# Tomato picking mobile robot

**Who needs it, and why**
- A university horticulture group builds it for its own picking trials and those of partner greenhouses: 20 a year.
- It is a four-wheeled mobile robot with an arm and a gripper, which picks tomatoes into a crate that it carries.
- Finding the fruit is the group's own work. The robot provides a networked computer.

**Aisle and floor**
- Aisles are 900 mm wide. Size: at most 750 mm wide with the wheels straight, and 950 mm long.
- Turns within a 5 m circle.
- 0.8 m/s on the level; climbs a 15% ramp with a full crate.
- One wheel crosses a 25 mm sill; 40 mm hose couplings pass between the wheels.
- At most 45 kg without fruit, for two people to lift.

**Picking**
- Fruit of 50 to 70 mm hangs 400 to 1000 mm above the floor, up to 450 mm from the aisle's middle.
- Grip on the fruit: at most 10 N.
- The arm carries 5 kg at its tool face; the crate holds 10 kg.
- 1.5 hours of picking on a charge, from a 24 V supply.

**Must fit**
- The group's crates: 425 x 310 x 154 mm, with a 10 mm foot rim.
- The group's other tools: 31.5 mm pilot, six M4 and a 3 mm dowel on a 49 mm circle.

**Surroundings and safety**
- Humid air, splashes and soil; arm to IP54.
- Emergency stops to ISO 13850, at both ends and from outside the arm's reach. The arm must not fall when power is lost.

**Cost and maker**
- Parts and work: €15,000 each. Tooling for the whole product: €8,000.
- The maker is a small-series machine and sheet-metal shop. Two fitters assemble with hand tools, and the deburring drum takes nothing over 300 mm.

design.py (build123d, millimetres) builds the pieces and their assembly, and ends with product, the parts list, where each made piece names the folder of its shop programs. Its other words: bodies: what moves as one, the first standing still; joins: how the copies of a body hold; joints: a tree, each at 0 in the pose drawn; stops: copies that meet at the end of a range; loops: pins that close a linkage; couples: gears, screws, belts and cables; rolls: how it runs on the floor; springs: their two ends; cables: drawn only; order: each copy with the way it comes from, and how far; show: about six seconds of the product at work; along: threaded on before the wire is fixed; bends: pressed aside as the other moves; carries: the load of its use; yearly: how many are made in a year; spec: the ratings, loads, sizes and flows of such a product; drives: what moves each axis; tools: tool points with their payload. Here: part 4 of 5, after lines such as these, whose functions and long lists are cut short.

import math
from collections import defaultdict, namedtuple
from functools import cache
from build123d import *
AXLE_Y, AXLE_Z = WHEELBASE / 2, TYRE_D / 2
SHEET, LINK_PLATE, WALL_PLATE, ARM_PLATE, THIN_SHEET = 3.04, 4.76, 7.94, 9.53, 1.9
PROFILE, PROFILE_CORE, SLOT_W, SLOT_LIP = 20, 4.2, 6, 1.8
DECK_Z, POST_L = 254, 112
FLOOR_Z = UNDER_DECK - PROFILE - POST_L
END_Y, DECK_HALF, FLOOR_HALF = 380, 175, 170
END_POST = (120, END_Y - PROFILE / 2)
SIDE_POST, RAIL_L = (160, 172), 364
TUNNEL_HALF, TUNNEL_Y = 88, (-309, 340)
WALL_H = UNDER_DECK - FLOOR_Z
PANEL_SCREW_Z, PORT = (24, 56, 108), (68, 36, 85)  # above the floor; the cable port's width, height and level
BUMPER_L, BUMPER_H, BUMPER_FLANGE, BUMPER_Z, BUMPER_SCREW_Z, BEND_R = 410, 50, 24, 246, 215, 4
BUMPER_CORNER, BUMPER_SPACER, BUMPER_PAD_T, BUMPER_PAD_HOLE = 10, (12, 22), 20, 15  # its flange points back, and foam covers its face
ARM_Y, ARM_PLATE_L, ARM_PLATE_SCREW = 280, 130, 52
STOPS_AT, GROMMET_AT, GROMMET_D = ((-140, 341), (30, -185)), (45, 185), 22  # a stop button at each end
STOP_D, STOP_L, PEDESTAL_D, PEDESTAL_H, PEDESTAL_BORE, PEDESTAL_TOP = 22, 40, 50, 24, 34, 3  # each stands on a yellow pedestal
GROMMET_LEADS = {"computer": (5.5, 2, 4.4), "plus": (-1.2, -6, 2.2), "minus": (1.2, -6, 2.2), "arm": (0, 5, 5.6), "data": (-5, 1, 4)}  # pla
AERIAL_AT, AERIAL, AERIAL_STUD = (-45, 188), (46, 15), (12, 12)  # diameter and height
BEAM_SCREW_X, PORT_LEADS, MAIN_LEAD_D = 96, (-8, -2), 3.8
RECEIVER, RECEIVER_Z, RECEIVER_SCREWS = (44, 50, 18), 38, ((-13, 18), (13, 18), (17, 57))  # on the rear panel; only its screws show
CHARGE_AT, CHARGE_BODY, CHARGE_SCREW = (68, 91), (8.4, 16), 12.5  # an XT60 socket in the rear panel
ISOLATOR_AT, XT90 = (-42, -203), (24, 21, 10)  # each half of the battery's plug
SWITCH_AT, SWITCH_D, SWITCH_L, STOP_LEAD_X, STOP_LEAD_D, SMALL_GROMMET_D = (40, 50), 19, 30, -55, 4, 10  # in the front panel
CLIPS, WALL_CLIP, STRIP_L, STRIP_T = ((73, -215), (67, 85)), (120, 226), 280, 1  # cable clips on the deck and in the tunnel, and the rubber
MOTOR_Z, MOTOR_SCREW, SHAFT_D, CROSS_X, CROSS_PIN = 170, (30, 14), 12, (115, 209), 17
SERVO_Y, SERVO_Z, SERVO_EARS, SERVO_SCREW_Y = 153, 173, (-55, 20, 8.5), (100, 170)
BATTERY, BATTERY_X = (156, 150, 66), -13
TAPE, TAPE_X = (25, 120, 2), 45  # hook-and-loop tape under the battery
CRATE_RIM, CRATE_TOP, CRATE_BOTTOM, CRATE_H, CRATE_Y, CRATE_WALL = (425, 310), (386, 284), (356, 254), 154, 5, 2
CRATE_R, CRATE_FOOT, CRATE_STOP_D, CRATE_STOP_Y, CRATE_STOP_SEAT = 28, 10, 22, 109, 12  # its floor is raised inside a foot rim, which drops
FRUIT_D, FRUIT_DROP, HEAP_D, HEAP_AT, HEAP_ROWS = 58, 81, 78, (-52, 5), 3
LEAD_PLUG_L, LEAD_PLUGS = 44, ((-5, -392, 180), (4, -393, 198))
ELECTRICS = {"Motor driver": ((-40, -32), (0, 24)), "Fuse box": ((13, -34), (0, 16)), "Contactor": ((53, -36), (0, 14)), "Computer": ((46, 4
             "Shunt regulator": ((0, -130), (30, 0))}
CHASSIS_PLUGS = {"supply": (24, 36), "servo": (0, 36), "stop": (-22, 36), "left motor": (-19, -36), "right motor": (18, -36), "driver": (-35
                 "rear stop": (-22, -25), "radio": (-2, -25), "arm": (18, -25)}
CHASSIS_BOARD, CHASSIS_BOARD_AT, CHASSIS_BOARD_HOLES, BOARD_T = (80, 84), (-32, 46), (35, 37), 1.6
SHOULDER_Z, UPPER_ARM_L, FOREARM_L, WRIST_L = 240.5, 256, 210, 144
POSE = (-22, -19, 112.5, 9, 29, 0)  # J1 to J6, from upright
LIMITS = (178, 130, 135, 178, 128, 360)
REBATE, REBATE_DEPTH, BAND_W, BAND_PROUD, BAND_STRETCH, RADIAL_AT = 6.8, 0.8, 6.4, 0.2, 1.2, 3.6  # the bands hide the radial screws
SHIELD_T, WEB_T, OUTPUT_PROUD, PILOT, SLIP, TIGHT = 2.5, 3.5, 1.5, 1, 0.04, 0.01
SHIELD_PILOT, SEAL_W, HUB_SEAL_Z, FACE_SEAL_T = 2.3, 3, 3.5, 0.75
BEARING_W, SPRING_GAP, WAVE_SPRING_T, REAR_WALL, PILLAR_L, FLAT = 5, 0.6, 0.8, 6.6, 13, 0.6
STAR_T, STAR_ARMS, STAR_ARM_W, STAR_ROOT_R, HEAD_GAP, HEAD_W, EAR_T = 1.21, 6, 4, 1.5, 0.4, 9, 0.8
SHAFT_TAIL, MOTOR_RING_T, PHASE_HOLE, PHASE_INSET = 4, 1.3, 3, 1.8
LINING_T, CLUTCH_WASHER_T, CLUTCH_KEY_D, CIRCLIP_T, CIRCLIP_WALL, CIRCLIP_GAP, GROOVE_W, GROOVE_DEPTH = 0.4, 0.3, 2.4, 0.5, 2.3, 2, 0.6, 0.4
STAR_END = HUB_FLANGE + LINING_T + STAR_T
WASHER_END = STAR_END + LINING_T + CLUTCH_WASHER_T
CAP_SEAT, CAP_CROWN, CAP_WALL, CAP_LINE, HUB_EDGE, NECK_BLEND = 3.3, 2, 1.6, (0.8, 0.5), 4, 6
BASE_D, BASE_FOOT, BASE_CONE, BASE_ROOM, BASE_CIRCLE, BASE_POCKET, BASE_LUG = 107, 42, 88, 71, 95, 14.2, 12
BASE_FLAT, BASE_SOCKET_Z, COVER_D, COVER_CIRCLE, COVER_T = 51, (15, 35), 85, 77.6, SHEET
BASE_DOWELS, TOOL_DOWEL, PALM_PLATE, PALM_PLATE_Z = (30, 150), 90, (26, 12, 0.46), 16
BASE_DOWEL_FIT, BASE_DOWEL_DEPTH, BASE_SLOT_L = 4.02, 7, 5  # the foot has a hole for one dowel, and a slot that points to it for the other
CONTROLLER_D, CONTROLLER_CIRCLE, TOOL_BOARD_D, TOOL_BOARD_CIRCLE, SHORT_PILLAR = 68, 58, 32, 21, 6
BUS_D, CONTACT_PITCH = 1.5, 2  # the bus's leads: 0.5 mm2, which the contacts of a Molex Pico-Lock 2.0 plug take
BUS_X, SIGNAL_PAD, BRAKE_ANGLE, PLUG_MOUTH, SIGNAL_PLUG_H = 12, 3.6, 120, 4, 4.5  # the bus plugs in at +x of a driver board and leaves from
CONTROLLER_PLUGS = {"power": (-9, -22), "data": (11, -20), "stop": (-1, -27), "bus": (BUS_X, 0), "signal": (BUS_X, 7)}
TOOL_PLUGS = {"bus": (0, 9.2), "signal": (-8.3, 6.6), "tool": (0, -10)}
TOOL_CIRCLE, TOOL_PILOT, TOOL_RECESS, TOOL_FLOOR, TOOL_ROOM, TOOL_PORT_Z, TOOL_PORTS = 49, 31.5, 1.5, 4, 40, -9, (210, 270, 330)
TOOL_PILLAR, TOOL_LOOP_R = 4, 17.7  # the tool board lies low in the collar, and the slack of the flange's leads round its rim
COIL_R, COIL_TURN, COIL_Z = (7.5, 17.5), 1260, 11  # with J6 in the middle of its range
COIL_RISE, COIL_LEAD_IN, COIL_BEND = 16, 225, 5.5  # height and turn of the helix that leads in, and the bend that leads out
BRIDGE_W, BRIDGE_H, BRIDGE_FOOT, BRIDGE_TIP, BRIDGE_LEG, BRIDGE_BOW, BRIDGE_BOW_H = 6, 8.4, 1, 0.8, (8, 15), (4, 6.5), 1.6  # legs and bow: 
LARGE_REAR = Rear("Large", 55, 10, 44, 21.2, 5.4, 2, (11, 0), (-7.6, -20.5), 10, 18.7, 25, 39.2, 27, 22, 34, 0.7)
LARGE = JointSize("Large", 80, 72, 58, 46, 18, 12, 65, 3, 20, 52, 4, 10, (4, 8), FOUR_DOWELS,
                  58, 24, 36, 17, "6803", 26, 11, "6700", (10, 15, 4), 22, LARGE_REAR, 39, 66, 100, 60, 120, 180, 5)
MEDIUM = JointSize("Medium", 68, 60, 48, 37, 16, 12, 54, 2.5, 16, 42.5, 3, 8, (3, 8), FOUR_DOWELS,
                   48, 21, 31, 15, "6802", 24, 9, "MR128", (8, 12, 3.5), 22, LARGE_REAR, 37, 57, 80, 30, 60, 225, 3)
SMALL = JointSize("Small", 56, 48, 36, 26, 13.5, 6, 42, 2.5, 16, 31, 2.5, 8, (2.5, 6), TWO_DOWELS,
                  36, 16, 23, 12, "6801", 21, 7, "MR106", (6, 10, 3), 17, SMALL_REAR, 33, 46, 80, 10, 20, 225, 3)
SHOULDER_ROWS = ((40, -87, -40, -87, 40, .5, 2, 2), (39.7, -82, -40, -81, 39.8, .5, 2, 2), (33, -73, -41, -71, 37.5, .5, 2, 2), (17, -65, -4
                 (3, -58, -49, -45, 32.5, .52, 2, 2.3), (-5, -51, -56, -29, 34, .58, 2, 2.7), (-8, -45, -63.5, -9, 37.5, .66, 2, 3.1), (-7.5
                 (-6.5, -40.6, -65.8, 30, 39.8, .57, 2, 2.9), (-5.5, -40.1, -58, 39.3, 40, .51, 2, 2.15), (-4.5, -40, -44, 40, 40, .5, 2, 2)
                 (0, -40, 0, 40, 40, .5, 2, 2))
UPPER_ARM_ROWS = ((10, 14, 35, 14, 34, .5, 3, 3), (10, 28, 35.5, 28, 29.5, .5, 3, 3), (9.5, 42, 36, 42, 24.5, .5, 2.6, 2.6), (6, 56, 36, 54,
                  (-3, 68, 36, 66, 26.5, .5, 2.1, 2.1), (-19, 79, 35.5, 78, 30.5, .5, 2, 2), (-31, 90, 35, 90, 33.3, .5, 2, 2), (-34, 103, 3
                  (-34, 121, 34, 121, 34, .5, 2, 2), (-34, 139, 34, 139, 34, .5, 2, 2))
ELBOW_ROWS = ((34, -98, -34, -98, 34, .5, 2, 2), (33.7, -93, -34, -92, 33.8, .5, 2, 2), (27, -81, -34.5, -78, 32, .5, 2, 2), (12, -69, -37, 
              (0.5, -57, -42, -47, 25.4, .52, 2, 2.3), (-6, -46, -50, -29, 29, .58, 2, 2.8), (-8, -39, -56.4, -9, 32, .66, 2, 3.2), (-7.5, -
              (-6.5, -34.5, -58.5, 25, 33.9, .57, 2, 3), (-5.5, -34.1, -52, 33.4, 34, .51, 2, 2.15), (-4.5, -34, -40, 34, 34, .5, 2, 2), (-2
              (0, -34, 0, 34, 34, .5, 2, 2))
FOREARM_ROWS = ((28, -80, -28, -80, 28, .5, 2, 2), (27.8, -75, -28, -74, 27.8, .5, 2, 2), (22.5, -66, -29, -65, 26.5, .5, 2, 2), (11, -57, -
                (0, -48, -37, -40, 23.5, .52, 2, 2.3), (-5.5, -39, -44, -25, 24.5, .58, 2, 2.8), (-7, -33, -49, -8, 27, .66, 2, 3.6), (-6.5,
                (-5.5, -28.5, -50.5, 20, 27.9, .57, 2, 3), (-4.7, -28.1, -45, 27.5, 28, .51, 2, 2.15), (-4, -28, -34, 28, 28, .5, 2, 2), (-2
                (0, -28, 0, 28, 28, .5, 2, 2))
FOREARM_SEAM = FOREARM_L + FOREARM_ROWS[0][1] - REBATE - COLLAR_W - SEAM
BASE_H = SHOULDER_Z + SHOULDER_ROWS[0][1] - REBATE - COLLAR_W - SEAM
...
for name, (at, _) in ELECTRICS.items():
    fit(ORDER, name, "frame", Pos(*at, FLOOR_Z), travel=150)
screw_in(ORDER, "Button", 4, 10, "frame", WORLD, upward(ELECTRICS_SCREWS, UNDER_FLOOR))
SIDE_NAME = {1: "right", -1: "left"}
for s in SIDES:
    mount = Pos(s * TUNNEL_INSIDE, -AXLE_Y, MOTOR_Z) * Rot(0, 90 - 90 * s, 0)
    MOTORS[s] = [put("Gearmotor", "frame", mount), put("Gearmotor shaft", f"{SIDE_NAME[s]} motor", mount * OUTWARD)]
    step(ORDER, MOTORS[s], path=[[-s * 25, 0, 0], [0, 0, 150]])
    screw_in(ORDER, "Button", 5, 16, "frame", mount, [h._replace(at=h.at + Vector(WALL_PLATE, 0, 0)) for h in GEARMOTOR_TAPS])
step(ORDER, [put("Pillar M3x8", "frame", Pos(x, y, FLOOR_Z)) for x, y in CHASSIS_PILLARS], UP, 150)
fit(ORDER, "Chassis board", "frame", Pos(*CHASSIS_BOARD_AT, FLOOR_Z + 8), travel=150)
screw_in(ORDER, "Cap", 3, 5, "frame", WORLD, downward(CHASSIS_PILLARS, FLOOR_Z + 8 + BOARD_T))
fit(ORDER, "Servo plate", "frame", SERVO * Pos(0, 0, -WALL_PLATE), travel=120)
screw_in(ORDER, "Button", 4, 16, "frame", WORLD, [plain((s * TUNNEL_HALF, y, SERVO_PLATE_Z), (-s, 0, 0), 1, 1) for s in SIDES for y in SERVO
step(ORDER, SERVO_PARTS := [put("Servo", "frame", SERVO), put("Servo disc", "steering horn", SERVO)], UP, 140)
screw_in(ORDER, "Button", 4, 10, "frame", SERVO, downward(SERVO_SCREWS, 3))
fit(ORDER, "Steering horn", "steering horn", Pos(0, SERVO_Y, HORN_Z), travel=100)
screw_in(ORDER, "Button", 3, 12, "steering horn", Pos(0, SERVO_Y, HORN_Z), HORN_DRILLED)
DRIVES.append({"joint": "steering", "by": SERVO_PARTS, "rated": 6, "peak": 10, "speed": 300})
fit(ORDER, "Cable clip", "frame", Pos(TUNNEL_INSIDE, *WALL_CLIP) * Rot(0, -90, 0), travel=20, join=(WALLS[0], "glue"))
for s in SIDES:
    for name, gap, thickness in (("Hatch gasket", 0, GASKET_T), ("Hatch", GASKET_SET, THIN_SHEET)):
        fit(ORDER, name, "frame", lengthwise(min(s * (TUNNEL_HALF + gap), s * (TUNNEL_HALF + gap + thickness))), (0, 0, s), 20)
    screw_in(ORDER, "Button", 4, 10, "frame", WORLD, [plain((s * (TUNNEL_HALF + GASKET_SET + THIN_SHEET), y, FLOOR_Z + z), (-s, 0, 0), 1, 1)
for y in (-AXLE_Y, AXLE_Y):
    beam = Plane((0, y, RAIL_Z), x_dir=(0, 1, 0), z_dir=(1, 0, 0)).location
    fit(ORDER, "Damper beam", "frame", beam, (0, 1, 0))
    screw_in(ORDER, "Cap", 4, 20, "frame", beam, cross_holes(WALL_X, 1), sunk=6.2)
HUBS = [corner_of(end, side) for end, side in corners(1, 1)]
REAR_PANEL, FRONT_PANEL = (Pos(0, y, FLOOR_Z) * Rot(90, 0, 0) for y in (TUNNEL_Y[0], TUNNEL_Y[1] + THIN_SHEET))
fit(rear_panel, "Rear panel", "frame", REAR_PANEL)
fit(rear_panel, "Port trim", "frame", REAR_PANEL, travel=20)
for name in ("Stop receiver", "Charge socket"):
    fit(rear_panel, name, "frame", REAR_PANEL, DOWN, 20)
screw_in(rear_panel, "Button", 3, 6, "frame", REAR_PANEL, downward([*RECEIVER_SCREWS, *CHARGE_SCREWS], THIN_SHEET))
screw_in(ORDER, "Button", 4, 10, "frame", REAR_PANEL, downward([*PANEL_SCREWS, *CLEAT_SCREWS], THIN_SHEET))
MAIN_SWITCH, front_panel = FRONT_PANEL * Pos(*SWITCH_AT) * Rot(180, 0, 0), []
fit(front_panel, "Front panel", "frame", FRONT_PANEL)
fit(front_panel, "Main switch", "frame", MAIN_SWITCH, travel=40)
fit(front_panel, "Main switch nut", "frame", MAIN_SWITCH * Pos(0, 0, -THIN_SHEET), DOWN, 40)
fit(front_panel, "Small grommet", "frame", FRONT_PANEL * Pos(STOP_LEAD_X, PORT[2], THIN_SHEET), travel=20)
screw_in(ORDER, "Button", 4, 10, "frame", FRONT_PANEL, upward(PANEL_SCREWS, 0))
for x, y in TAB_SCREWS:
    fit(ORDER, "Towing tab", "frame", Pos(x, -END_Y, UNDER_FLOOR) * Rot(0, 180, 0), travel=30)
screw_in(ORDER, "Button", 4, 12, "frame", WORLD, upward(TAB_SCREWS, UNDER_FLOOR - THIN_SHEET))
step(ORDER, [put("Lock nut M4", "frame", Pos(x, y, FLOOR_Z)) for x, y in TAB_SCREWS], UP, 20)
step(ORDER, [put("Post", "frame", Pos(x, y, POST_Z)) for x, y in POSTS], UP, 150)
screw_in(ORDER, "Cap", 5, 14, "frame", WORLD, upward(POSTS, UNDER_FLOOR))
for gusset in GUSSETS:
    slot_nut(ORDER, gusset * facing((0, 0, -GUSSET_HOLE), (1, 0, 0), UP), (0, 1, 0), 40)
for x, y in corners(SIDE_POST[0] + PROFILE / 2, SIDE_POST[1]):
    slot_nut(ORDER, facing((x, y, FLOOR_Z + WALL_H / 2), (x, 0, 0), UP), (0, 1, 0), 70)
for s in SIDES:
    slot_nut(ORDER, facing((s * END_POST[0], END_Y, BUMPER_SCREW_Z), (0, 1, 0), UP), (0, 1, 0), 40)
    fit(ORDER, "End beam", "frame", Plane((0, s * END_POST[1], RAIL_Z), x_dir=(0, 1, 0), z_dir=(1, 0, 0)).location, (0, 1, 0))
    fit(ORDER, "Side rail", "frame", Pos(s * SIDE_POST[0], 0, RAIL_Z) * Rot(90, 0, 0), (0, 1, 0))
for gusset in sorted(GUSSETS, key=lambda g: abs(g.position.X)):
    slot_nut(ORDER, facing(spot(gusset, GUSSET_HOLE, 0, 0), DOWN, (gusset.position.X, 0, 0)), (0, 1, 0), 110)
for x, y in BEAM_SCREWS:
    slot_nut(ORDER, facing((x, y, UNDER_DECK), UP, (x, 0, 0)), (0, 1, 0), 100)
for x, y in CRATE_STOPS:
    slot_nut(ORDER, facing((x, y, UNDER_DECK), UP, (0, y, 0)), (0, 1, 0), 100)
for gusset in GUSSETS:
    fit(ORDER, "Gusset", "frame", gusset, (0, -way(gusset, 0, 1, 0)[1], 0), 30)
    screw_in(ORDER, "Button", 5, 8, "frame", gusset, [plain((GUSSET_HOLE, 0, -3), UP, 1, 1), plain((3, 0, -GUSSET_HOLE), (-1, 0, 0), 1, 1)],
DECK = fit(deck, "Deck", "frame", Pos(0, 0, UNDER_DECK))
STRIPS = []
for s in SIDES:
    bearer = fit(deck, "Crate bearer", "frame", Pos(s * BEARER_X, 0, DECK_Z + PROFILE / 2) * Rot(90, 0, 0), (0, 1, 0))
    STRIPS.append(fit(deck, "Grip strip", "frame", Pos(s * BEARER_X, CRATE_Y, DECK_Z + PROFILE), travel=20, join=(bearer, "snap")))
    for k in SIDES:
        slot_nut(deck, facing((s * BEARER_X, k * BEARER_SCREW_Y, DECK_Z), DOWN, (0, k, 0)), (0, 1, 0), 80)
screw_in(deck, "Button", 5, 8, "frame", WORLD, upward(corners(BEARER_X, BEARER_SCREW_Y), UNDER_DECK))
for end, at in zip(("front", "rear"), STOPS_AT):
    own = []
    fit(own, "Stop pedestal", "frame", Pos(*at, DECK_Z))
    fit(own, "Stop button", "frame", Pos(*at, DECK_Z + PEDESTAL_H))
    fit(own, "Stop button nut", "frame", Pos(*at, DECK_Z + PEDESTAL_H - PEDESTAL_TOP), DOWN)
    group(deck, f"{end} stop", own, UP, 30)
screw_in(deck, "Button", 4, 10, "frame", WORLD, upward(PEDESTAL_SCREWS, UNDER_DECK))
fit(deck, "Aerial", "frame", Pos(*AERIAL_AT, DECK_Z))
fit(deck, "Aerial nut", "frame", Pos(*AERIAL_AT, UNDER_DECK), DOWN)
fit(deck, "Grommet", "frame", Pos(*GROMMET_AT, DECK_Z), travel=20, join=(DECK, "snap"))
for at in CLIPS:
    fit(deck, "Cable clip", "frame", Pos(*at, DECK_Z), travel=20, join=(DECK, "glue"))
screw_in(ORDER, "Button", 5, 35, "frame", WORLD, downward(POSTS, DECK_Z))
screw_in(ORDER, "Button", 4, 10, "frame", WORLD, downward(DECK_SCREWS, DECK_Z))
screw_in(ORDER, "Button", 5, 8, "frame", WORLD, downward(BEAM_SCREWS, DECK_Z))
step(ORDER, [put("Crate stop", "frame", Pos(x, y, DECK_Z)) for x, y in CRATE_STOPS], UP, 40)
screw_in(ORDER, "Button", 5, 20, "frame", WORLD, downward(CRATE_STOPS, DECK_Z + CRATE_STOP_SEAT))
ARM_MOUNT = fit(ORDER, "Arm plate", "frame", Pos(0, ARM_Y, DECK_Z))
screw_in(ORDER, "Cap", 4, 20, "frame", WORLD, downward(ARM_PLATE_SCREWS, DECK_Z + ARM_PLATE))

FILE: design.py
for s in SIDES:
    cover = Plane((s * (SIDE_POST[0] + PROFILE / 2), 0, FLOOR_Z + WALL_H / 2), x_dir=(0, 1, 0), z_dir=(s, 0, 0)).location
    fit(ORDER, "Side cover", "frame", cover, travel=30)
    spots = [(k * SIDE_POST[1], 0) for k in SIDES]
    step(ORDER, [put("Washer M5", "frame", cover * Pos(x, y, THIN_SHEET)) for x, y in spots], (s, 0, 0), 20)
    screw_in(ORDER, "Button", 5, 8, "frame", cover, downward(spots, THIN_SHEET + 1))
BUMPER = Plane((0, END_Y + BUMPER_SPACER[1] + SHEET, BUMPER_Z), x_dir=(1, 0, 0), z_dir=DOWN).location
for s in SIDES:
    fit(ORDER, "Bumper spacer", "frame", facing((s * END_POST[0], END_Y, BUMPER_SCREW_Z), (0, 1, 0), UP), travel=30)
bumper = fit(ORDER, "Bumper", "frame", BUMPER, (0, -1, 0))
screw_in(ORDER, "Button", 5, 30, "frame", BUMPER, BUMPER_HOLES)
fit(ORDER, "Bumper pad", "frame", BUMPER * Rot(90, 0, 0), travel=30, join=(bumper, "glue"))
for wheel, place in HUBS:
    own = []
    step(own, parts := [put("Rim", wheel, place), put("Tyre", wheel, place)])
    group(ORDER, wheel, own, way(place, *UP))
    screw_in(ORDER, "Cap", 6, 12, wheel, place, RIM_HOLES)
    WHEELS.append([wheel, parts[1]])

# ---- the arm
BASE = Pos(0, ARM_Y, DECK_Z + ARM_PLATE)
LINK_1 = BASE * Pos(0, 0, SHOULDER_Z) * Rot(0, 0, POSE[0])
LINK_2 = LINK_1 * Rot(POSE[1], 0, 0)
ELBOW = LINK_2 * Pos(0, 0, UPPER_ARM_L)
LINK_3 = ELBOW * Rot(POSE[2], 0, 0)
LINK_4 = LINK_3 * Pos(0, 0, FOREARM_L) * Rot(0, 0, POSE[3])
LINK_5 = LINK_4 * Rot(POSE[4], 0, 0)
TOOL = LINK_5 * Pos(0, 0, WRIST_L) * Rot(0, 0, POSE[5])
ARM_BODIES = ("frame", "shoulder", "upper arm", "elbow", "forearm", "wrist", "hand")
AXES = (LARGE, LARGE, MEDIUM, SMALL, SMALL, SMALL)
CARTRIDGES = (BASE * Pos(0, 0, BASE_H - LARGE.ring), LINK_1 * PITCH_FRAME, ELBOW * PITCH_FRAME, LINK_3 * Pos(0, 0, FOREARM_SEAM - SMALL.ring),
              LINK_4 * PITCH_FRAME, LINK_5 * Pos(0, 0, WRIST_SEAM - SMALL.ring))
OUTPUTS = [frame * Rot(0, 0, angle) for frame, angle in zip(CARTRIDGES, POSE)]


def dowels_in(steps, size, body, frame, spots, owner, how="press"):
    """Fast in their owner; the spots are their lower ends."""
    step(steps, pins := [put("Dowel {:g}x{}".format(*size), body, frame * Pos(p)) for p in spots], way(frame, *UP), size[1] + 8)
    JOINS.extend([pin, owner, how] for pin in pins)


def board_place(k):
    """A driver board's parts face away from its motor."""
    return CARTRIDGES[k] * Pos(0, 0, AXES[k].board_z) * Rot(180, 0, 0)


def rear_end(steps, k, shaft, tube):
    """Brake, encoders and driver board. Each comes off again: board and solenoid by their screws, the bonded output ring by a puller, the hub by its set screws."""
    j, fixed, on, moves, spinning = AXES[k], CARTRIDGES[k], ARM_BODIES[k], ARM_BODIES[k + 1], f"J{k + 1} rotor"
    back, shared, hub, board = fixed * Pos(0, 0, j.back), lambda word: f"{j.rear.name} {word}", [], []
    fit(steps, shared("brake"), on, back, DOWN, 20)
    screw_in(steps, "Cap", 2, 5, on, back, upward(solenoid_spots(j.rear)[1:], -EAR_T))
    carrier = fit(hub, f"{j.name} brake hub", spinning, back)
    slipping, lined = f"J{k + 1} brake star", []
    star = fit(lined, shared("brake disc"), slipping, back * Pos(0, 0, -STAR_END))
    linings = [fit(lined, shared("brake lining"), slipping, back * Pos(0, 0, -z), side, 20, (star, "glue")) for z, side in ((STAR_END - STAR_T, UP), (STAR_END + LINING_T, DOWN))]
    group(hub, slipping, lined, way(fixed, *DOWN), 20)
    washer = fit(hub, shared("clutch washer"), spinning, back * Pos(0, 0, -WASHER_END), DOWN, 20)
    fit(hub, f"{j.name} brake spring", spinning, back * Pos(0, 0, -WASHER_END - (SPRING_GAP + WAVE_SPRING_T) / 2), DOWN, 20)
    fit(hub, shared("brake circlip"), spinning, back, DOWN, 20, (carrier, "snap"))
    fit(hub, shared("motor magnet"), spinning, back, DOWN, 20, (carrier, "glue"))
    group(steps, f"J{k + 1} brake hub", hub, way(fixed, *DOWN), 30)
    joint(f"J{k + 1} brake slip", "hinge", spinning, slipping, back, UP, (0, 0, STAR_T / 2 - STAR_END), holds_by=[washer, linings[1]])
    for a, r in zip(HUB_SCREW_ANGLES, (shaft_flats(j)[1][0], j.journal / 2)):
        fit(steps, "Set screw M2x5", spinning, back * Rot(0, 0, a) * Pos(r + HUB_SCREW_L, 0, HUB_SCREW_Z) * OUTWARD, travel=12)
    JOINS.append([bearing(steps, j.guide, spinning, moves, fixed * Pos(0, 0, j.guide_z), DOWN)[1], tube, "press"])
    fit(steps, f"{j.name} output magnet", moves, OUTPUTS[k] * Pos(0, 0, j.back), DOWN, 20, (tube, "glue"))
    step(steps, [put("Pillar M2x13", on, back * Pos(x, y) * Rot(180, 0, 0)) for x, y in pillar_spots(j.rear)], way(fixed, *DOWN), 20)
    driver = fit(board, shared("driver board"), on, board_place(k))
    fit(board, shared("encoder head"), on, back, travel=20, join=(driver, "solder"))
    fit(board, f"{j.name} lead clamp", on, board_place(k), travel=20)
    group(steps, f"J{k + 1} driver", board, way(fixed, *DOWN), 20)
    screw_in(steps, "Cap", 2, 5, on, fixed, upward(pillar_spots(j.rear), j.board_z - BOARD_T))


def cartridge(steps, k):
    """Builds joint k's cartridge aside and slides it into its link."""
    j, fixed, out, name, own = AXES[k], CARTRIDGES[k], OUTPUTS[k], f"J{k + 1}", []
    on, moves, spinning, piece = ARM_BODIES[k], ARM_BODIES[k + 1], f"{name} rotor", lambda word: f"{j.name} {word}"
    core, cover, gear = [], [], []
    housing = fit(own, piece("housing"), on, fixed)
    fit(own, piece("bearing spring"), on, fixed * Pos(0, 0, j.floor - BEARING_W - (SPRING_GAP + WAVE_SPRING_T) / 2))
    winding = fit(own, piece("stator"), on, fixed, join=(housing, "glue"))
    shaft = fit(core, piece("rotor shaft"), spinning, fixed)
    magnets = fit(core, piece("rotor"), spinning, fixed, join=(shaft, "glue"))
    rings = [bearing(core, j.bearing, on, spinning, fixed * Pos(0, 0, z), direction) for z, direction in ((1.5 - BEARING_W, UP), (j.floor - BEARING_W, DOWN))]
    JOINS.extend([inner, shaft, "press"] for _, inner in rings)
    group(own, spinning, core, way(fixed, *UP), 70)
    shield = fit(cover, piece("shield"), on, fixed, join=(rings[0][0], "glue"))  # retaining compound fixes the front bearing
    fit(cover, piece("shaft seal"), on, fixed * Pos(0, 0, SHIELD_T), travel=20, join=(shield, "press"))
    group(own, f"{name} shield", cover, way(fixed, *UP), 30)
    step(gear, unit := [put(piece("flexspline"), on, fixed), put(piece("circular spline"), moves, out), put(piece("wave generator"), spinning, fixed)])
    tube = fit(gear, piece("centre tube"), moves, out, DOWN, 30, (unit[1], "glue"))
    dowels_in(gear, j.dowel, moves, out, [polar(j.out_circle / 2, a, j.output + WEB_T - j.dowel[1]) for a in j.dowels], unit[1], "glue")  # with retaining compound, as the tube
    group(own, f"{name} reducer", gear, way(fixed, *UP), 80)
    JOINS.append([unit[2], shaft, "press"])  # pressed against the shoulder, and driven by the flat
    screw_in(own, "Cap", j.ring_screw, j.ring_screw_l, on, fixed, ring_holes(j))
    joint(name, "hinge", on, moves, fixed, UP, (0, 0, SHIELD_T + 5.5), range=[-LIMITS[k] - POSE[k], LIMITS[k] - POSE[k]])
    joint(spinning, "hinge", on, spinning, fixed, UP, (0, 0, sum(j.core) / 2))
    rear_end(own, k, shaft, tube)
    group(steps, f"{name} cartridge", own, way(fixed, *UP))
    COUPLES.append({"follows": spinning, "drive": name, "ratio": j.ratio, "between": [unit[2], unit[1]], "unit": True})
    DRIVES.append({"joint": name, "by": [winding, magnets], "rated": j.rated, "peak": j.peak, "speed": j.speed, "brake": True})


def close_mouth(steps, j, body, frame, shell, length=8):
    """The radial screws, and the band over them."""
    screw_in(steps, "Countersunk", 2.5, length, body, frame, mouth_holes(j), sunk=0.1)
    fit(steps, f"{j.name} band", body, frame * Pos(0, 0, -REBATE), None, join=(shell, "press"), in_place="opened")  # stretched on; fitted, it stands 0.8 proud


def roll_joint(steps, k, shell):
    j, moves, mouth = AXES[k], ARM_BODIES[k + 1], CARTRIDGES[k] * Pos(0, 0, AXES[k].ring)
    cartridge(steps, k)
    close_mouth(steps, j, ARM_BODIES[k], mouth, shell, 6)
    fit(steps, f"{j.name} face seal", ARM_BODIES[k], mouth, travel=20, join=(shell, "glue"))
    flange = fit(steps, f"{j.name} collar", moves, face := OUTPUTS[k] * Pos(0, 0, j.output), travel=20)
    fit(steps, f"{j.name} cable bush", moves, face, travel=20, join=(flange, "press"))
    screw_in(steps, "Button", j.out_screw, j.out_screw_l, moves, face, output_holes(j, WEB_T))
    return face


def knee(name, k, frame, shape):
    """A knee shell goes onto the collar below it, and pitch joint k into its barrel."""
    body, (barrel, foot) = ARM_BODIES[k], knee_mouths(*shape)
    shell = fit(ORDER, name, body, frame, travel=40)
    close_mouth(ORDER, foot.size, body, frame * foot.frame, shell)
    cartridge(ORDER, k)
    close_mouth(ORDER, barrel.size, body, frame * barrel.frame, shell)


def hub(name, k, frame):
    """A hub shell, with its seal, goes onto pitch joint k's output, and its cap over the screws."""
    j, body, out, own = AXES[k], ARM_BODIES[k + 1], frame * PITCH_FRAME, []
    shell = fit(own, name, body, frame)
    fit(own, f"{j.name} hub seal", body, out * Pos(0, 0, HUB_SEAL_Z + SEAL_W) * Rot(180, 0, 0), travel=20, join=(shell, "press"))
    group(ORDER, name.lower(), own, way(frame, 1, 0, 0), 30)
    screw_in(ORDER, "Button", j.out_screw, j.out_screw_l, body, out, output_holes(j, j.output + WEB_T))
    fit(ORDER, f"{j.name} cap gasket", body, out * Pos(0, 0, j.hub - REBATE - CAP_SEAT), travel=20)
    fit(ORDER, f"{j.name} cap", body, web := out * Pos(0, 0, j.output + WEB_T), travel=20)
    screw_in(ORDER, "Cap", 2, 8, body, web, cap_holes(j))
    return shell


def board_on_pillars(steps, name, body, frame, spots, length=SHORT_PILLAR, bridge=None):
    """A bridge goes under the board's own screws."""
    step(steps, [put(f"Pillar M2x{length}", body, frame * Pos(x, y)) for x, y in spots], way(frame, *UP), 20)
    fit(steps, name, body, frame * Pos(0, 0, length), travel=20)
    if bridge:
        fit(steps, bridge, body, frame * Pos(0, 0, length + BOARD_T), travel=20)
    screw_in(steps, "Cap", 2, 5, body, frame, downward(spots, length + BOARD_T + (BRIDGE_FOOT if bridge else 0)))


base, cover = [], []
BASE_PORTS = [BASE * Pos(0, -BASE_FLAT, z) * Rot(90, 0, 0) for z in BASE_SOCKET_Z]
foot = fit(base, "Base", "frame", BASE)
sockets = {word: fit(base, f"{word} socket", "frame", port, travel=30) for word, port in zip(("Power", "Data"), BASE_PORTS)}
roll_joint(base, 0, foot)
fit(cover, "Base cover", "frame", BASE * Pos(0, 0, 0.2))
board_on_pillars(cover, "Controller board", "frame", BASE * Pos(0, 0, 0.2 + COVER_T), [(h.at.X, h.at.Y) for h in COVER_HOLES if h.tap])
group(base, "controller", cover, DOWN, 40)  # plugged in before it goes home
screw_in(base, "Countersunk", 2, 8, "frame", BASE * Pos(0, 0, 0.2), [h for h in COVER_HOLES if h.sink], sunk=0.06)

dowels_in(ORDER, (4, 12), "frame", BASE, [polar(BASE_CIRCLE / 2, a, -BASE_DOWEL_DEPTH) for a in BASE_DOWELS], ARM_MOUNT)
group(ORDER, "base", base, UP)
screw_in(ORDER, "Cap", 6, 20, "frame", BASE, BASE_BOLTS)
for port, (word, socket) in zip(BASE_PORTS, sockets.items()):
    fit(ORDER, f"{word} plug", "frame", port, travel=10, join=(socket, "press"))  # pushed in and locked by its knurled nut

knee("Shoulder", 1, LINK_1, SHOULDER)
upper = hub("Upper arm", 1, LINK_2)
fit(ORDER, "Coupling", "upper arm", LINK_2 * UPPER_ARM[2].frame, travel=20)
close_mouth(ORDER, MEDIUM, "upper arm", LINK_2 * UPPER_ARM[2].frame, upper)
knee("Elbow housing", 2, ELBOW, ELBOW_HOUSING)
roll_joint(ORDER, 3, hub("Elbow link", 2, LINK_3))
knee("Forearm", 4, LINK_4, FOREARM)
TOOL_BOARD = roll_joint(ORDER, 5, hub("Wrist", 4, LINK_5)) * Pos(0, 0, WEB_T)
board_on_pillars(ORDER, "Tool board", "hand", TOOL_BOARD, TOOL_BOARD_SCREWS, TOOL_PILLAR, "Coil bridge")
TOOL_SOCKET, *buttons = (TOOL * Plane(polar(SMALL.shell / 2, a, TOOL_PORT_Z), x_dir=UP, z_dir=polar(1, a)).location for a in TOOL_PORTS)
own = []
flange = fit(own, "Tool flange", "hand", TOOL)
socket = fit(own, "Tool socket", "hand", TOOL_SOCKET, travel=20)
for name, place in zip(("Teach button", "Record button"), buttons):
    fit(own, name, "hand", place, travel=20)
dowels_in(own, (3, 8), "hand", TOOL, [polar(TOOL_CIRCLE / 2, TOOL_DOWEL, -5)], flange)
group(ORDER, "tool flange", own, way(TOOL, *UP), 30)  # plugged in before it goes home
close_mouth(ORDER, SMALL, "hand", TOOL * TOOL_MOUTH, flange)

# ---- the gripper
hand = []
front = fit(hand, "Palm front", "hand", TOOL)
fit(hand, "Palm plate", "hand", TOOL * Pos(0, PALM_T / 2, PALM_PLATE_Z) * Rot(-90, 0, 0), travel=20, join=(front, "glue"))
BACK = way(TOOL, 0, -1, 0)
ACROSS = Rot(90, 0, 0)
palm_dowels = [put("Dowel 3x30", "hand", TOOL * Pos(h.at.X, PALM_T / 2, h.at.Z) * ACROSS) for h in palm_pins(1)]
step(hand, palm_dowels, BACK, 40)
JOINS.extend([pin, front, "press"] for pin in palm_dowels)
drive = []
step(drive, GRIP_PARTS := [put("Grip motor", "hand", TOOL), put("Grip screw", "grip screw", TOOL)])
nut = fit(drive, "Grip nut", "grip nut", TOOL * Pos(0, 0, NUT_Z), travel=30)
group(hand, "grip drive", drive, BACK, 40)
GRIP_TRAVEL = [NUT_LOW - NUT_Z, NUT_HIGH - NUT_Z]
joint("grip", "slide", "hand", "grip nut", TOOL, UP, (0, 0, NUT_Z), range=GRIP_TRAVEL)
joint("grip screw", "hinge", "hand", "grip screw", TOOL, UP, (0, 0, GRIP_MOTOR_Z[1] - 5))
COUPLES.append({"follows": "grip screw", "drive": "grip", "ratio": -360 / LEAD, "between": [GRIP_PARTS[1], nut]})
DRIVES.append({"joint": "grip", "by": GRIP_PARTS, "rated": 60, "peak": 150, "speed": 16})
STOPS.extend({"joint": "grip", "at": at, "between": [nut, front]} for at in GRIP_TRAVEL)
for s in SIDES:
    side, name = TOOL * Rot(0, 0, 90 - 90 * s), f"{SIDE_NAME[s]} finger"
    for word, (x, z) in (("inner", INNER_PIVOT), ("outer", OUTER_PIVOT)):
        step(hand, [put(f"{word.title()} link", f"{name} {word} link", side * Pos(x, 0, z) * Rot(0, FINGER_ANGLE, 0) * ACROSS)], BACK, 40)
        joint(f"{name} {word} pivot", "hinge", "hand", f"{name} {word} link", side, (0, 1, 0), (x, 0, z))
    joint(f"{name} knuckle", "hinge", f"{name} inner link", name, side, (0, 1, 0), (FINGER_PINS[0][0], 0, FINGER_PINS[0][1]))
    loop(f"{name} outer link", name, side, (0, 1, 0), (FINGER_PINS[1][0], 0, FINGER_PINS[1][1]))
    loop("grip nut", f"{name} inner link", side, (0, 1, 0), (INNER_PIVOT[0] - LEVER_L * math.cos(math.radians(LEVER_ANGLE)), 0, NUT_Z), type="slot", along=way(side, 1, 0, 0))
fit(hand, "Palm back", "hand", TOOL, (0, -1, 0), 30)
screw_in(hand, "Cap", 3, 16, "hand", TOOL, [h for h in palm_holes(-1) if h.d == 6], sunk=5)
fit(hand, "Gripper adapter", "hand", TOOL, DOWN, 20)
screw_in(hand, "Countersunk", 3, 10, "hand", TOOL, ADAPTER_SCREWS, sunk=0.14)
group(ORDER, "gripper", hand, way(TOOL, *UP), 20)
screw_in(ORDER, "Button", 4, 12, "hand", TOOL, ADAPTER_BOLTS)
fit(ORDER, "Tool plug", "hand", TOOL_SOCKET, travel=10, join=(socket, "press"))  # locked by its knurled nut
picked = put("Picked tomato", "fruit", TOOL * Pos(0, 0, FRUIT_Z))
for s in SIDES:
    side, name, own = TOOL * Rot(0, 0, 90 - 90 * s), f"{SIDE_NAME[s]} finger", []
    finger = fit(own, "Finger", name, side)
    fit(own, "Finger pad", name, side * CUP, DOWN, 20, join=(finger, "glue"))
    if s == SIDES[1]:
        step(ORDER, [picked], way(side, 1, 0, 0.5), 50)
    group(ORDER, name, own, way(side, 1, 0, 0.8), 40)
    for hole in FINGER_HOLES:
        fit(ORDER, "Dowel 3x20", name, side * Pos(hole.at) * ACROSS, travel=25, join=(finger, "glue"))

# ---- battery and crate
BATTERY_AT = Vector(BATTERY_X, BATTERY[1] / 2 - END_Y, DECK_Z)
tapes = [fit(ORDER, "Battery tape", "frame", Pos(BATTERY_AT + Vector(s * TAPE_X, 0, 0)), travel=20, join=(DECK, "glue")) for s in SIDES]
battery = fit(ORDER, "Battery", "frame", Pos(BATTERY_AT + Vector(0, 0, TAPE[2])))
JOINS.extend([battery, tape, "glue"] for tape in tapes)  # only the loop half is stuck to the pack, which peels off by hand
fit(ORDER, "Battery plug", "frame", Pos(*ISOLATOR_AT, DECK_Z), travel=20, join=(DECK, "rests"))
CRATE, own = Pos(0, CRATE_Y, DECK_Z + PROFILE + STRIP_T), []
crate = fit(own, "Crate", "frame", CRATE)
fit(own, "Placard", "frame", CRATE * CRATE_SIDE, travel=30, join=(crate, "glue"))  # with double-sided tape
group(ORDER, "crate", own, UP, 30)
JOINS.extend([crate, strip, "rests"] for strip in STRIPS)


HEAP_FLOOR, HEAP_PITCH, heap = CRATE.position.Z + CRATE_FOOT + CRATE_WALL, HEAP_D + 0.2, {}
for layer in range(HEAP_ROWS):
    rows = HEAP_ROWS - layer
    for i, k in ((i, k) for i in range(rows) for k in range(rows)):
        at = Vector(*HEAP_AT, HEAP_FLOOR + 0.48 * HEAP_D + layer * math.sqrt(HEAP_D ** 2 - HEAP_PITCH ** 2 / 2)) + Vector(i - (rows - 1) / 2, k - (rows - 1) / 2) * HEAP_PITCH
        heap[layer, i, k] = fit(ORDER, "Tomato", "frame", Pos(at), travel=CRATE_H + 10 - 50 * layer)
        JOINS.extend([heap[layer, i, k], below, "rests"] for below in ([heap[layer - 1, i + a, k + b] for a in (0, 1) for b in (0, 1)] if layer else [crate]))
joint("fruit", "slide", "hand", "fruit", TOOL, UP, (0, 0, FRUIT_Z), range=[0, FRUIT_DROP], comes_out=True, after={"grip": GRIP_TRAVEL[1]},
      holds_by=["Finger pad-1", picked])

# ---------------------------------------------------------------- cables
CABLES, RED, BLACK_LEAD, GREY_LEAD = [], "red rubber", "black rubber", "grey rubber"


def on(body, frame, *points):
    return [(body, Vector(spot(frame, *p))) for p in points]


def headings(stations):
    """At each station a cable heads midway between the stretches before and after."""
    chords = [(b - a).normalized() for (_, a), (_, b) in zip(stations, stations[1:])]
    return [chords[0], *((a + b).normalized() for a, b in zip(chords, chords[1:])), chords[-1]]


def cable(d, finish, stations):
    CABLES.append({"d": d, "finish": finish, "through": [[body, list(p), list(h)] for (body, p), h in zip(stations, headings(stations))]})


def lead(d, finish, *points):
    cable(d, finish, on("frame", WORLD, *points))


def pair(d, apart, *points):
    for s, finish in zip(SIDES, (RED, BLACK_LEAD)):
        lead(d, finish, *(Vector(p) + Vector(apart) * (s * (d + 0.2) / 2) for p in points))


def plug(name, rise=0):
    return Vector(*CHASSIS_BOARD_AT, FLOOR_Z + 8 + BOARD_T + rise) + Vector(CHASSIS_PLUGS[name])


def terminal(name, x, y, z):
    return Vector(*ELECTRICS[name][0], FLOOR_Z) + Vector(x, y, z)


def to_switch(x, z):
    """The run from in front of the steering horn to a terminal of the main switch."""
    end = Vector(spot(MAIN_SWITCH, 0, 0, -SWITCH_L)) + Vector(x, 0, z)
    return [Vector(end.X + 10, 212, 225 + z), Vector(end.X + 2, 262, 212 + z), end - Vector(0, 16, 0), end]


def clipped(z):
    """The stretch through the clip on the tunnel's wall."""
    return [Vector(TUNNEL_INSIDE - 3, WALL_CLIP[0] + y, WALL_CLIP[1] + z) for y in (-18, -7, 7, 18)]


def through_deck(name):
    """Downward through a lead's hole in the deck's grommet."""
    return [Vector(*GROMMET_AT, DECK_Z) + Vector(*GROMMET_LEADS[name][:2], z) for z in (5, 2, -5, -9)]


def into(end, *rises):
    """The last stretch, straight down onto a terminal."""
    return [*(Vector(end) + Vector(0, 0, rise) for rise in rises), end]


BATTERY_END, BATTERY_TOP, PORT_Z = BATTERY[1] - END_Y, DECK_Z + TAPE[2] + BATTERY[2], FLOOR_Z + PORT[2]
FUSE_IN, FUSE_OUT, ARM_FUSE_IN, ARM_FUSE_OUT, SERVO_FUSE_IN, SERVO_FUSE_OUT = (terminal("Fuse box", x, y, 32) for x, y in FUSE_STUDS)
CONTACT_IN, CONTACT_OUT = (terminal("Contactor", s * 10, 0, 50) for s in SIDES)
DRIVER_MINUS, DRIVER_PLUS = (terminal("Motor driver", 30, y, 24) for y in (-18, -8))

# the main leads: through the battery's plug on the deck, round its left side and in by the rear port
for finish, s, port, end in zip((RED, BLACK_LEAD), SIDES, PORT_LEADS, (FUSE_IN, DRIVER_MINUS)):
    x, pole = 2.1 * (s + 1), Vector(*ISOLATOR_AT, DECK_Z) + Vector(0, 5 * s, XT90[2] / 2)
    lead(MAIN_LEAD_D, finish, (-18 + 2 * x, BATTERY_END, 302), (-16 + 2 * x, BATTERY_END + 11, 300), *(pole + Vector(XT90[0], 0, 0) + Vector(p) for p in ((16, -2, 24), (17, 0, 9), (8, 0, 0.5), (0, 0, 0))))
    lead(MAIN_LEAD_D, finish, *(pole - Vector(XT90[0] + run, 0, 0) for run in (0, 10)), (-95 - x, pole.Y - 10, 269), (-102 - x, BATTERY_END - 14, 282), (-112 - x, -300, 271),
         (-108 - x, -360, 263), (-98 - x, -386 - x, 256), (-72, -396 - x, 224 - x), (-36, -384, PORT_Z - x), (port - 6, -345, PORT_Z - x / 2), (port, -320, PORT_Z), (port, -300, PORT_Z),
         (port + 4, -200, PORT_Z + 4), (end.X / 2 + x, -90, PORT_Z), (end.X, end.Y - 8, 190), *into(end, 10))
# the logic's pair and the computer's lead, over the battery, through their plugs and along the deck
COMPUTER_PLUG, LOGIC_PLUG = map(Vector, LEAD_PLUGS)
for at in (COMPUTER_PLUG, LOGIC_PLUG):
    lead(8.5, BLACK_LEAD, at + Vector(0, 0, LEAD_PLUG_L), at)
OVER_BATTERY = ((0, BATTERY_END, 312), (0, BATTERY_END + 11, 317), (0, BATTERY_END + 9, BATTERY_TOP + 10), (-3, BATTERY_END - 15, BATTERY_TOP + 9), (-14, -320, BATTERY_TOP + 4),
                (-22, -374, BATTERY_TOP + 7), (-25, -391, 310), (-28, -392, 275))
lead(4.4, BLACK_LEAD, *(Vector(p) + Vector(22, 0, 0) for p in OVER_BATTERY), *into(COMPUTER_PLUG, LEAD_PLUG_L + 10, LEAD_PLUG_L), COMPUTER_PLUG - Vector(0, 0, 10),
     (10, -396, 143), (43, -398, 132), (82, -398, 150), (100, -397, 190), (95, -394, 236), (80, -383, 260),
     (72, -360, 258), (70, -335, 257), (70, -200, 257), (64, 70, 257), (62, 100, 257), (53, 150, 266), (51, 175, 274), *through_deck("computer"), *to_switch(4, 4))
lead(4.4, BLACK_LEAD, *to_switch(4, -4)[::-1], (56, 170, 215), (62, 95, 188), *into(terminal("Computer", 16, 26, 30), 12))
to_board = lambda x: [(38 + x, 158, 220), (x + 4, 95, 200), *into(plug("supply") + Vector(x, 0, 0), 45, 14)]
for s, finish in zip(SIDES, (RED, BLACK_LEAD)):
    x = 1.2 * s
    lead(2.2, finish, *(Vector(p) + Vector(31 + x, 0, 0) for p in OVER_BATTERY), *into(LOGIC_PLUG + Vector(x, 0, 0), LEAD_PLUG_L + 10, LEAD_PLUG_L), LOGIC_PLUG + Vector(x, 0, -8),
         (24 + x, -402, 170 - x), (57, -404, 164 - x), (92 + x, -404, 186 - x), (102 + x, -399, 228),
         (88 + x, -384, 259), (78 + x, -350, 256), (76 + x, -200, 256), (71 + x, 70, 256), (70 + x, 100, 256), (56 + x, 160, 260), (45 + x, 172, 266),
         *through_deck("plus" if finish == RED else "minus"), *(to_switch(-4, 4) if finish == RED else to_board(x)))
lead(2.2, RED, *to_switch(-4, -4)[::-1], *to_board(-1.2))

# inside the tunnel
lead(3.8, RED, *into(FUSE_OUT, 14)[::-1], (18, -24, 183), (35, -32, 188), *into(CONTACT_IN, 8))
lead(3.8, RED, *into(CONTACT_OUT, 10)[::-1], (50, -38, 198), (10, -40, 192), *into(DRIVER_PLUS, 22))
lead(2.6, RED, *into(CONTACT_OUT + Vector(0, -2, 0), 8)[::-1], (54, -52, 184), (28, -56, 178), *into(ARM_FUSE_IN, 12))
lead(5.6, BLACK_LEAD, *into(ARM_FUSE_OUT, 20)[::-1], (30, 8, 202), (62, 62, 222), *clipped(3), (70, 168, 229), (54, 190, 231), *through_deck("arm")[::-1],
     spot(BASE_PORTS[0], 40, -2, 24), spot(BASE_PORTS[0], 32, 0, 20.4), spot(BASE_PORTS[0], 26.4, 0, 20.4))
lead(2.6, BLACK_LEAD, *into(DRIVER_MINUS + Vector(0, -4, 0), 14)[::-1], (-5, -34, 174), (0, -8, 162), (12, -5, 160), ARM_FUSE_OUT + Vector(0, 2, 14))  # the return joins the arm's cable
lead(1.6, GREY_LEAD, *into(plug("arm"), 24)[::-1], (-30, 40, 182), (8, 2, 182), ARM_FUSE_OUT + Vector(0, 4, 22))  # and so does the stop line
lead(4, "blue rubber", *into(terminal("Computer", -6, 26, 30), 14)[::-1], (52, 74, 196), *clipped(-3), (64, 160, 226), (44, 180, 231), *through_deck("data")[::-1],
     spot(BASE_PORTS[1], 46, -12, 34), spot(BASE_PORTS[1], 35, 0, 21.5), spot(BASE_PORTS[1], 26.4, 0, 20.4))
for s in SIDES:
    tail, name = Vector(s * (TUNNEL_INSIDE - 30), 186 - AXLE_Y, MOTOR_Z), f"{SIDE_NAME[s]} motor"
    out = terminal("Motor driver", -30, 8 * s - 6, 24)
    pair(2.6, (1, 0, 0), *into(out, 16)[::-1], (out.X + 16 + 8 * s, out.Y - 4, 182 + 7 * s), *([(30, -58, 200)] if s > 0 else []), tail + Vector(0, 9, 18), tail + Vector(0, 0, 16))
    lead(3, GREY_LEAD, tail + Vector(0, 0, 8), tail + Vector(0, 7, 9), *([(40, -62, 204), (5, -25, 200)] if s > 0 else [(-48, -40, 200)]), plug(name, 45) - Vector(0, 12, 0), *into(plug(name), 16))
lead(3, GREY_LEAD, *into(plug("driver"), 16)[::-1], (-68, 25, 168), (-70, -6, 168), *into(terminal("Motor driver", -30, 18, 24), 10))
lead(STOP_LEAD_D, GREY_LEAD, *into(plug("contactor"), 24)[::-1], (10, 24, 172), (36, 2, 190), (48, -15, 192), *into(terminal("Contactor", 0, 15, 44), 12))  # its coil and its mirror contact
lead(3, GREY_LEAD, *into(plug("computer"), 20)[::-1], (12, 54, 168), (24, 54, 168), *into(terminal("Computer", -14, 9, 30), 8))
to_servo = lambda x: [(x, SERVO_Y + SERVO_BODY[1][0] - run, SERVO_Z + 8) for run in (8, 0)]
lead(2.6, GREY_LEAD, *into(plug("servo"), 30)[::-1], (-24, 83, 173), (-12, 87, 180), *to_servo(-6))  # the servo's signal
lead(2.2, RED, *into(CONTACT_OUT + Vector(2, 0, 0), 10)[::-1], (58, -48, 190), (36, -52, 186), *into(SERVO_FUSE_IN, 14))  # and its own feed and return
lead(2.2, RED, *into(SERVO_FUSE_OUT, 14)[::-1], (22, -4, 176), (14, 30, 184), (6, 70, 182), *to_servo(4))
lead(2.2, BLACK_LEAD, *into(DRIVER_MINUS + Vector(-2, 2, 0), 14)[::-1], (-14, -36, 170), (-8, 0, 176), (4, 34, 184), (2, 70, 182), *to_servo(0))
under_stop = lambda at: into((*at, DECK_Z + PEDESTAL_H - STOP_L), -16)
lead(STOP_LEAD_D, GREY_LEAD, *into(plug("stop"), 30)[::-1], (-58, 100, 200), (-60, 195, 224), (-58, 250, 220), (STOP_LEAD_X, 320, PORT_Z), (STOP_LEAD_X, 335, PORT_Z), (STOP_LEAD_X, 344, PORT_Z),
     (STOP_LEAD_X - 4, 353, PORT_Z), (-72, 358, PORT_Z), (-100, 348, PORT_Z), (-126, 341, 205), *under_stop(STOPS_AT[0]))
lead(STOP_LEAD_D, GREY_LEAD, *into(plug("rear stop"), 60)[::-1], (-50, 6, 216), (-30, -35, 227), (0, -110, 221), (15, -150, 210), (26, -174, 208), *under_stop(STOPS_AT[1]))
RECEIVER_FACE = Vector(0, TUNNEL_Y[0] + RECEIVER[2], FLOOR_Z + RECEIVER_Z)
lead(4.8, GREY_LEAD, *into(plug("radio"), 30)[::-1], (-31, 6, 182), (-24, -70, 186), (-12, -200, 170), *(RECEIVER_FACE + Vector(-10, run, 10) for run in (14, 0)))  # supply and both contacts
under_aerial = lambda x: into(Vector(*AERIAL_AT, DECK_Z - AERIAL_STUD[1]) + Vector(x, 0, 0), -8)[::-1]
lead(2.6, BLACK_LEAD, *under_aerial(2), (-36, 160, 224), (10, 90, 212), (44, 52, 186), *into(terminal("Computer", 4, 0, 30), 12))
lead(2.6, BLACK_LEAD, *under_aerial(-2), (-46, 160, 228), (-40, 20, 226), (-16, -110, 196), (6, -210, 182), *(RECEIVER_FACE + Vector(10, run, 18) for run in (14, 0)))
for s, finish, end in zip(SIDES, (RED, BLACK_LEAD), (FUSE_IN, DRIVER_MINUS)):
    pole = Vector(spot(REAR_PANEL, CHARGE_AT[0], CHARGE_AT[1] + 3.6 * s, -12))
    lead(2.6, finish, pole, pole + Vector(0, 14, 0), *(pole + Vector(-6, y - pole.Y, 4) for y in (-200, -130, -96)), (end.X + 22, -76 + 4 * s, 204 + 4 * s), *into(end + Vector(2, -2, 0), 30, 12))
    if finish == RED:
        lead(8.5, BLACK_LEAD, *(pole + Vector(-6, y - pole.Y, 1) for y in (-130, -96)))
for (x, y), finish, over, end in zip(REGULATOR_STUDS, (BLACK_LEAD, RED), ([(-8, -74, 166)], [(12, -72, 176), (40, -62, 188)]), (DRIVER_MINUS + Vector(-2, 0, 0), CONTACT_OUT + Vector(-2, 0, 0))):
    lead(2.6, finish, *into(terminal("Shunt regulator", x, y, 20), 12)[::-1], *over, *into(end, 12))


# The arm's bus: 24 V, return, and a grey lead with the CAN pair and the stop line run in a bundle from board to board
# As far as J3 each pole has two leads, one to a contact. They are soldered at one end, and their contacts go into keyed plugs after threading.
# A loop in each link lets the next cartridge's sockets come 40 mm or more out of the mouth with the plugs in.
def service_loop(body, frame, r, rise, start, turn=360):
    """About the frame's z."""
    return on(body, frame, *(polar(r, start + a, rise * (a / turn - 0.5)) for a in range(0, turn + 1, 45)))


def bus(starts, middle, ends):
    """The leads of 24 V come first, then those of the return, then the grey one."""
    count, across, rings = len(starts), starts[0][-1][1] - middle[0][1], []
    for (body, p), heading in zip(middle, headings(middle)):
        across = (across - heading * across.dot(heading)).normalized()
        rings.append([(body, p + across.rotate(Axis((0, 0, 0), heading), a) * bundle_r(count)) for a in around(count)])
    for k, finish in enumerate([*[RED] * (count // 2), *[BLACK_LEAD] * (count // 2), GREY_LEAD]):
        cable(BUS_D, finish, [*starts[k], *(ring[k] for ring in rings), *ends[k]])


def side_by_side(count, pitch):
    return [pitch * (k - (count - 1) / 2) for k in range(count)]


def board_top(k):
    return board_place(k) * Pos(0, 0, BOARD_T)


def from_pads(k):
    """In an arch from joint k's board to the clamp in its middle."""
    j, arch = AXES[k], [polar(BUS_X / 2, a) + Vector(BUS_X / 2, 1.5) for a in (135, 90, 45)]
    pads = [*(pad + y for pad in (-j.rear.phase_pitch, 0) for y in side_by_side(j.leads // 2, BUS_D)), SIGNAL_PAD]
    return [on(ARM_BODIES[k], board_top(k), (-BUS_X, pad, 0), (-BUS_X, pad, 1.5), *((p.X - BUS_X, pad + (y - pad) * p.X / BUS_X, p.Y) for p in arch))
            for pad, y in zip(pads, side_by_side(j.leads, BUS_D))]


def through_joint(k):
    """Through clamp and centre tube, where the joint twists them."""
    j = AXES[k]
    return [*on(ARM_BODIES[k], board_top(k), (0, 0, 1), (0, 0, -2), (0, 0, -6)), *on(ARM_BODIES[k + 1], OUTPUTS[k], *((0, 0, j.output - z) for z in (14, 5, 2)))]


def out_of_collar(k, r, rise):
    body, web = ARM_BODIES[k + 1], OUTPUTS[k] * Pos(0, 0, AXES[k].output + WEB_T)
    return [*on(body, web, (0, 0, 1), (r / 3, -r / 3, 6.5)), *service_loop(body, web * Pos(0, 0, 8 + rise / 2), r, rise, 0, 450)]


def out_of_hub(k, link):
    j = AXES[k]
    return on(ARM_BODIES[k + 1], link * Pos(REBATE + j.output, 0, 0), (2.4, 0, 1.6), (4.4, 0, 6), (2.4, 0, j.out_circle / 2 - 3), (1.2, 0, j.seat / 2 + 2))


def up_the_neck(body, frame, rows):
    return on(body, frame, *(((row[0] + row[2]) / 2, 0, (row[1] + row[3]) / 2) for row in rows))

def to_plugs(k, over):
    """Into the sockets of joint k's board; over: how high above the board's rim the leads come in."""
    rear, top, body = AXES[k].rear, board_top(k), ARM_BODIES[k]
    mouth, (x, y), rim, contacts = rear.power_plug[0] + PLUG_MOUTH, rear.signal_plug, rear.board / 2 - 2, side_by_side(4 if rear is LARGE_REAR else 2, CONTACT_PITCH)
    power, beside = [on(body, top, (rim, side, over), (mouth + 3.5, side, 1 + over / 5), (mouth, side, 1)) for side in contacts], math.copysign(contacts[-1] + CONTACT_PITCH, y)
    return [*power, on(body, top, (rim, beside, over + 1), ((rim + x) / 2, (y + beside) / 2, SIGNAL_PLUG_H + 2), (x, y, SIGNAL_PLUG_H))]


def clock_spring(side):
    """One of J6's leads: it rises from the centre tube in a widening helix, winds out to the fork and dips behind it; side: its place in the ribbon."""
    (inner, outer), grip = COIL_R, math.degrees(BRIDGE_W / 2 / COIL_R[1])
    start, rises = -grip - COIL_TURN, [(k / 12, math.sin(math.pi / 2 * k / 12)) for k in range(12)]
    path = [*((inner * rise ** 2, start - COIL_LEAD_IN * (1 - share), COIL_Z - COIL_RISE * (1 - rise)) for share, rise in rises),
            *((inner + (outer - inner) * a / COIL_TURN, start + a, COIL_Z) for a in range(0, COIL_TURN + 1, 20)), (outer, 0, COIL_Z),
            *((outer, grip + math.degrees(p.Y / outer), COIL_Z - COIL_BEND + p.X) for p in (polar(COIL_BEND, a) for a in (0, 30, 60)))]
    middle, outward = on("hand", TOOL_TOP, *(polar(*p) for p in path)), [Vector(way(TOOL_TOP, *polar(1, a))) for _, a, _ in path]
    return [(body, p + out.cross(heading).normalized() * side) for (body, p), out, heading in zip(middle, outward, headings(middle))]


CONTROLLER = BASE * Pos(0, 0, 0.2 + COVER_T + SHORT_PILLAR + BOARD_T)
LINK_WAYS = ([*out_of_collar(0, 13, 9), *up_the_neck("shoulder", LINK_1, SHOULDER_ROWS[4:5])],
             [*out_of_hub(1, LINK_2), *up_the_neck("upper arm", LINK_2, UPPER_ARM_ROWS[2:6:3]), *service_loop("upper arm", LINK_2 * Pos(0, 0, 125), 16, 30, 90),
              *up_the_neck("upper arm", ELBOW, ELBOW_ROWS[2:5:2])],
             [*out_of_hub(2, LINK_3), *service_loop("elbow", LINK_3 * Pos(21.5, 0, 41) * Rot(0, -90, 0), 9, 7, 225, 720)],
             [*out_of_collar(3, 10, 7), *up_the_neck("forearm", LINK_4, FOREARM_ROWS[4:5])],
             [*out_of_hub(4, LINK_5), *service_loop("wrist", LINK_5 * Pos(20, 0, 37) * Rot(0, -90, 0), 9, 7, 225, 720)])
(bus_x, bus_y), signal = CONTROLLER_PLUGS["bus"], CONTROLLER_PLUGS["signal"]
CONTROLLER_POLES = [*(((bus_x + 2.5 * s, bus_y + y), 10) for s in SIDES for y in side_by_side(2, BUS_D)), (signal, SIGNAL_PLUG_H)]
bus([on("frame", CONTROLLER, (*at, z), (*at, 14)) for at, z in CONTROLLER_POLES], service_loop("frame", CONTROLLER * Pos(0, 0, 32), 18, 18, 90, 225), to_plugs(0, 8))
for k, link_way in enumerate(LINK_WAYS):
    bus(from_pads(k), through_joint(k) + link_way, to_plugs(k + 1, 7 if k + 1 in (3, 5) else 3))
for (x, y), z, finish in zip((CONTROLLER_PLUGS["power"], CONTROLLER_PLUGS["data"]), BASE_SOCKET_Z, (RED, "blue rubber")):
    z -= CONTROLLER.position.Z - BASE.position.Z
    cable(2.6, finish, on("frame", CONTROLLER, (0, 14 - BASE_FLAT, z), (x / 6, 18 - BASE_FLAT, z + 3), (x * 0.7, y - 4, z / 2 + 13), (x, y, 10)))
cable(1.6, GREY_LEAD, on("frame", CONTROLLER, (2, 14 - BASE_FLAT, 5), (3, 18 - BASE_FLAT, 9), (1, CONTROLLER_PLUGS["stop"][1] - 2, 12), (*CONTROLLER_PLUGS["stop"], 6)))
for j, fixed, body in zip(AXES, CARTRIDGES, ARM_BODIES):
    rear = j.rear
    for hole, (x, y) in zip(phase_ways(j), phase_spots(rear)):
        lean = hole.normalized() * (PHASE_HOLE - rear.wire - 0.2) / 2
        cable(rear.wire, "orange rubber", on(body, fixed, hole - lean + Vector(0, 0, j.floor + 1), hole + lean + Vector(0, 0, j.back), (x, y, j.board_z + 6), (x, y, j.board_z)))
    cable(1.2, "yellow rubber", on(body, fixed * Pos(0, 0, j.back), polar(rear.pin_at + rear.solenoid / 4, BRAKE_ANGLE - 11, -1.5), polar(rear.lead_way + 0.5, 98, -2.5),
                                   (0, rear.lead_way, SIGNAL_PLUG_H - PILLAR_L)))
TOOL_TOP = TOOL_BOARD * Pos(0, 0, TOOL_PILLAR + BOARD_T)
# J6's leads are fine-stranded, with TPU jackets, and greased with PFPE. They lie loose in the centre tube; in the coil they are bonded edge to edge and heat-set
# on a former, as a coiled cord is, so that the coil is slack in the middle of J6's range. With J6 standing there, its end is pressed into the fork with a bead of polyurethane glue.
(x, y), (lowest, *poles) = TOOL_PLUGS["bus"], side_by_side(SMALL.leads, BUS_D + 0.05)
bus(from_pads(5), through_joint(5),
    [*(clock_spring(side) + on("hand", TOOL_TOP, *((x + PLUG_MOUTH + run, y + s, z) for run, z in ((10, 4), (7, 1.5), (4, 1), (0, 1)))) for side, s in zip(poles, SIDES)),
     clock_spring(lowest)[:-2] + on("hand", TOOL_TOP, (16, 5.5, 8.5), (10.5, 8.5, 5), (1.5, 11, 7.5), (-5.5, 8, 7), (*TOOL_PLUGS["signal"], SIGNAL_PLUG_H))])
for k, a in enumerate(TOOL_PORTS):  # each goes once round the board's rim, under the coil; turned back as it is lifted, the flange comes 60 mm off with their plug in
    (x, y), level = (TOOL_PLUGS["tool"][0] + 2 - 2 * k, TOOL_PLUGS["tool"][1]), 0.2 - 1.5 * k
    arch = [polar(r, math.degrees(math.atan2(y, x)) + turn, z) for r, turn, z in ((11, 4, 6), (13, 13, 7.5), (17, 25, 6), (TOOL_LOOP_R, 38, 2.5))]
    cable(1.2, GREY_LEAD, on("hand", TOOL_TOP, (x, y, 0), (x, y, 3.5), *arch, *(polar(TOOL_LOOP_R, turn, level) for turn in range(345, a + 270, 30)), polar(TOOL_LOOP_R, a - 75, 3))
          + on("hand", TOOL, *(polar(TOOL_ROOM / 2 - run, a - turn, TOOL_PORT_Z - drop) for run, turn, drop in ((1, 50, 3.5), (1, 20, 2.5), (0, 0, 0)))))
cable(3, BLACK_LEAD, on("hand", TOOL_SOCKET, (17.6, 0, 13.6), (24, 0, 13.6)) + on("hand", TOOL, (-42, -14, PALM_LEAD_Z - 5), (-34, -2, PALM_LEAD_Z), (-24, 0, PALM_LEAD_Z), (-9, 0, PALM_LEAD_Z)))


def copies(name, piece):
    return [place * piece for place in PLACES[name]]


if __name__ == "__main__":
    assembly = Compound(children=[
        *copies("Floor", make_floor()),  # Floor
        *copies("Tunnel wall", make_tunnel_wall()),  # Tunnel wall
        *copies("Panel cleat", make_panel_cleat()),  # Panel cleat
        *copies("Gearmotor", make_gearmotor()),  # Gearmotor
        *copies("Gearmotor shaft", make_gearmotor_shaft()),  # Gearmotor shaft
        *copies("Motor driver", make_motor_driver()),  # Motor driver
        *copies("Fuse box", make_fuse_box()),  # Fuse box
        *copies("Contactor", make_contactor()),  # Contactor
        *copies("Computer", make_computer()),  # Computer
        *copies("Shunt regulator", make_shunt_regulator()),  # Shunt regulator
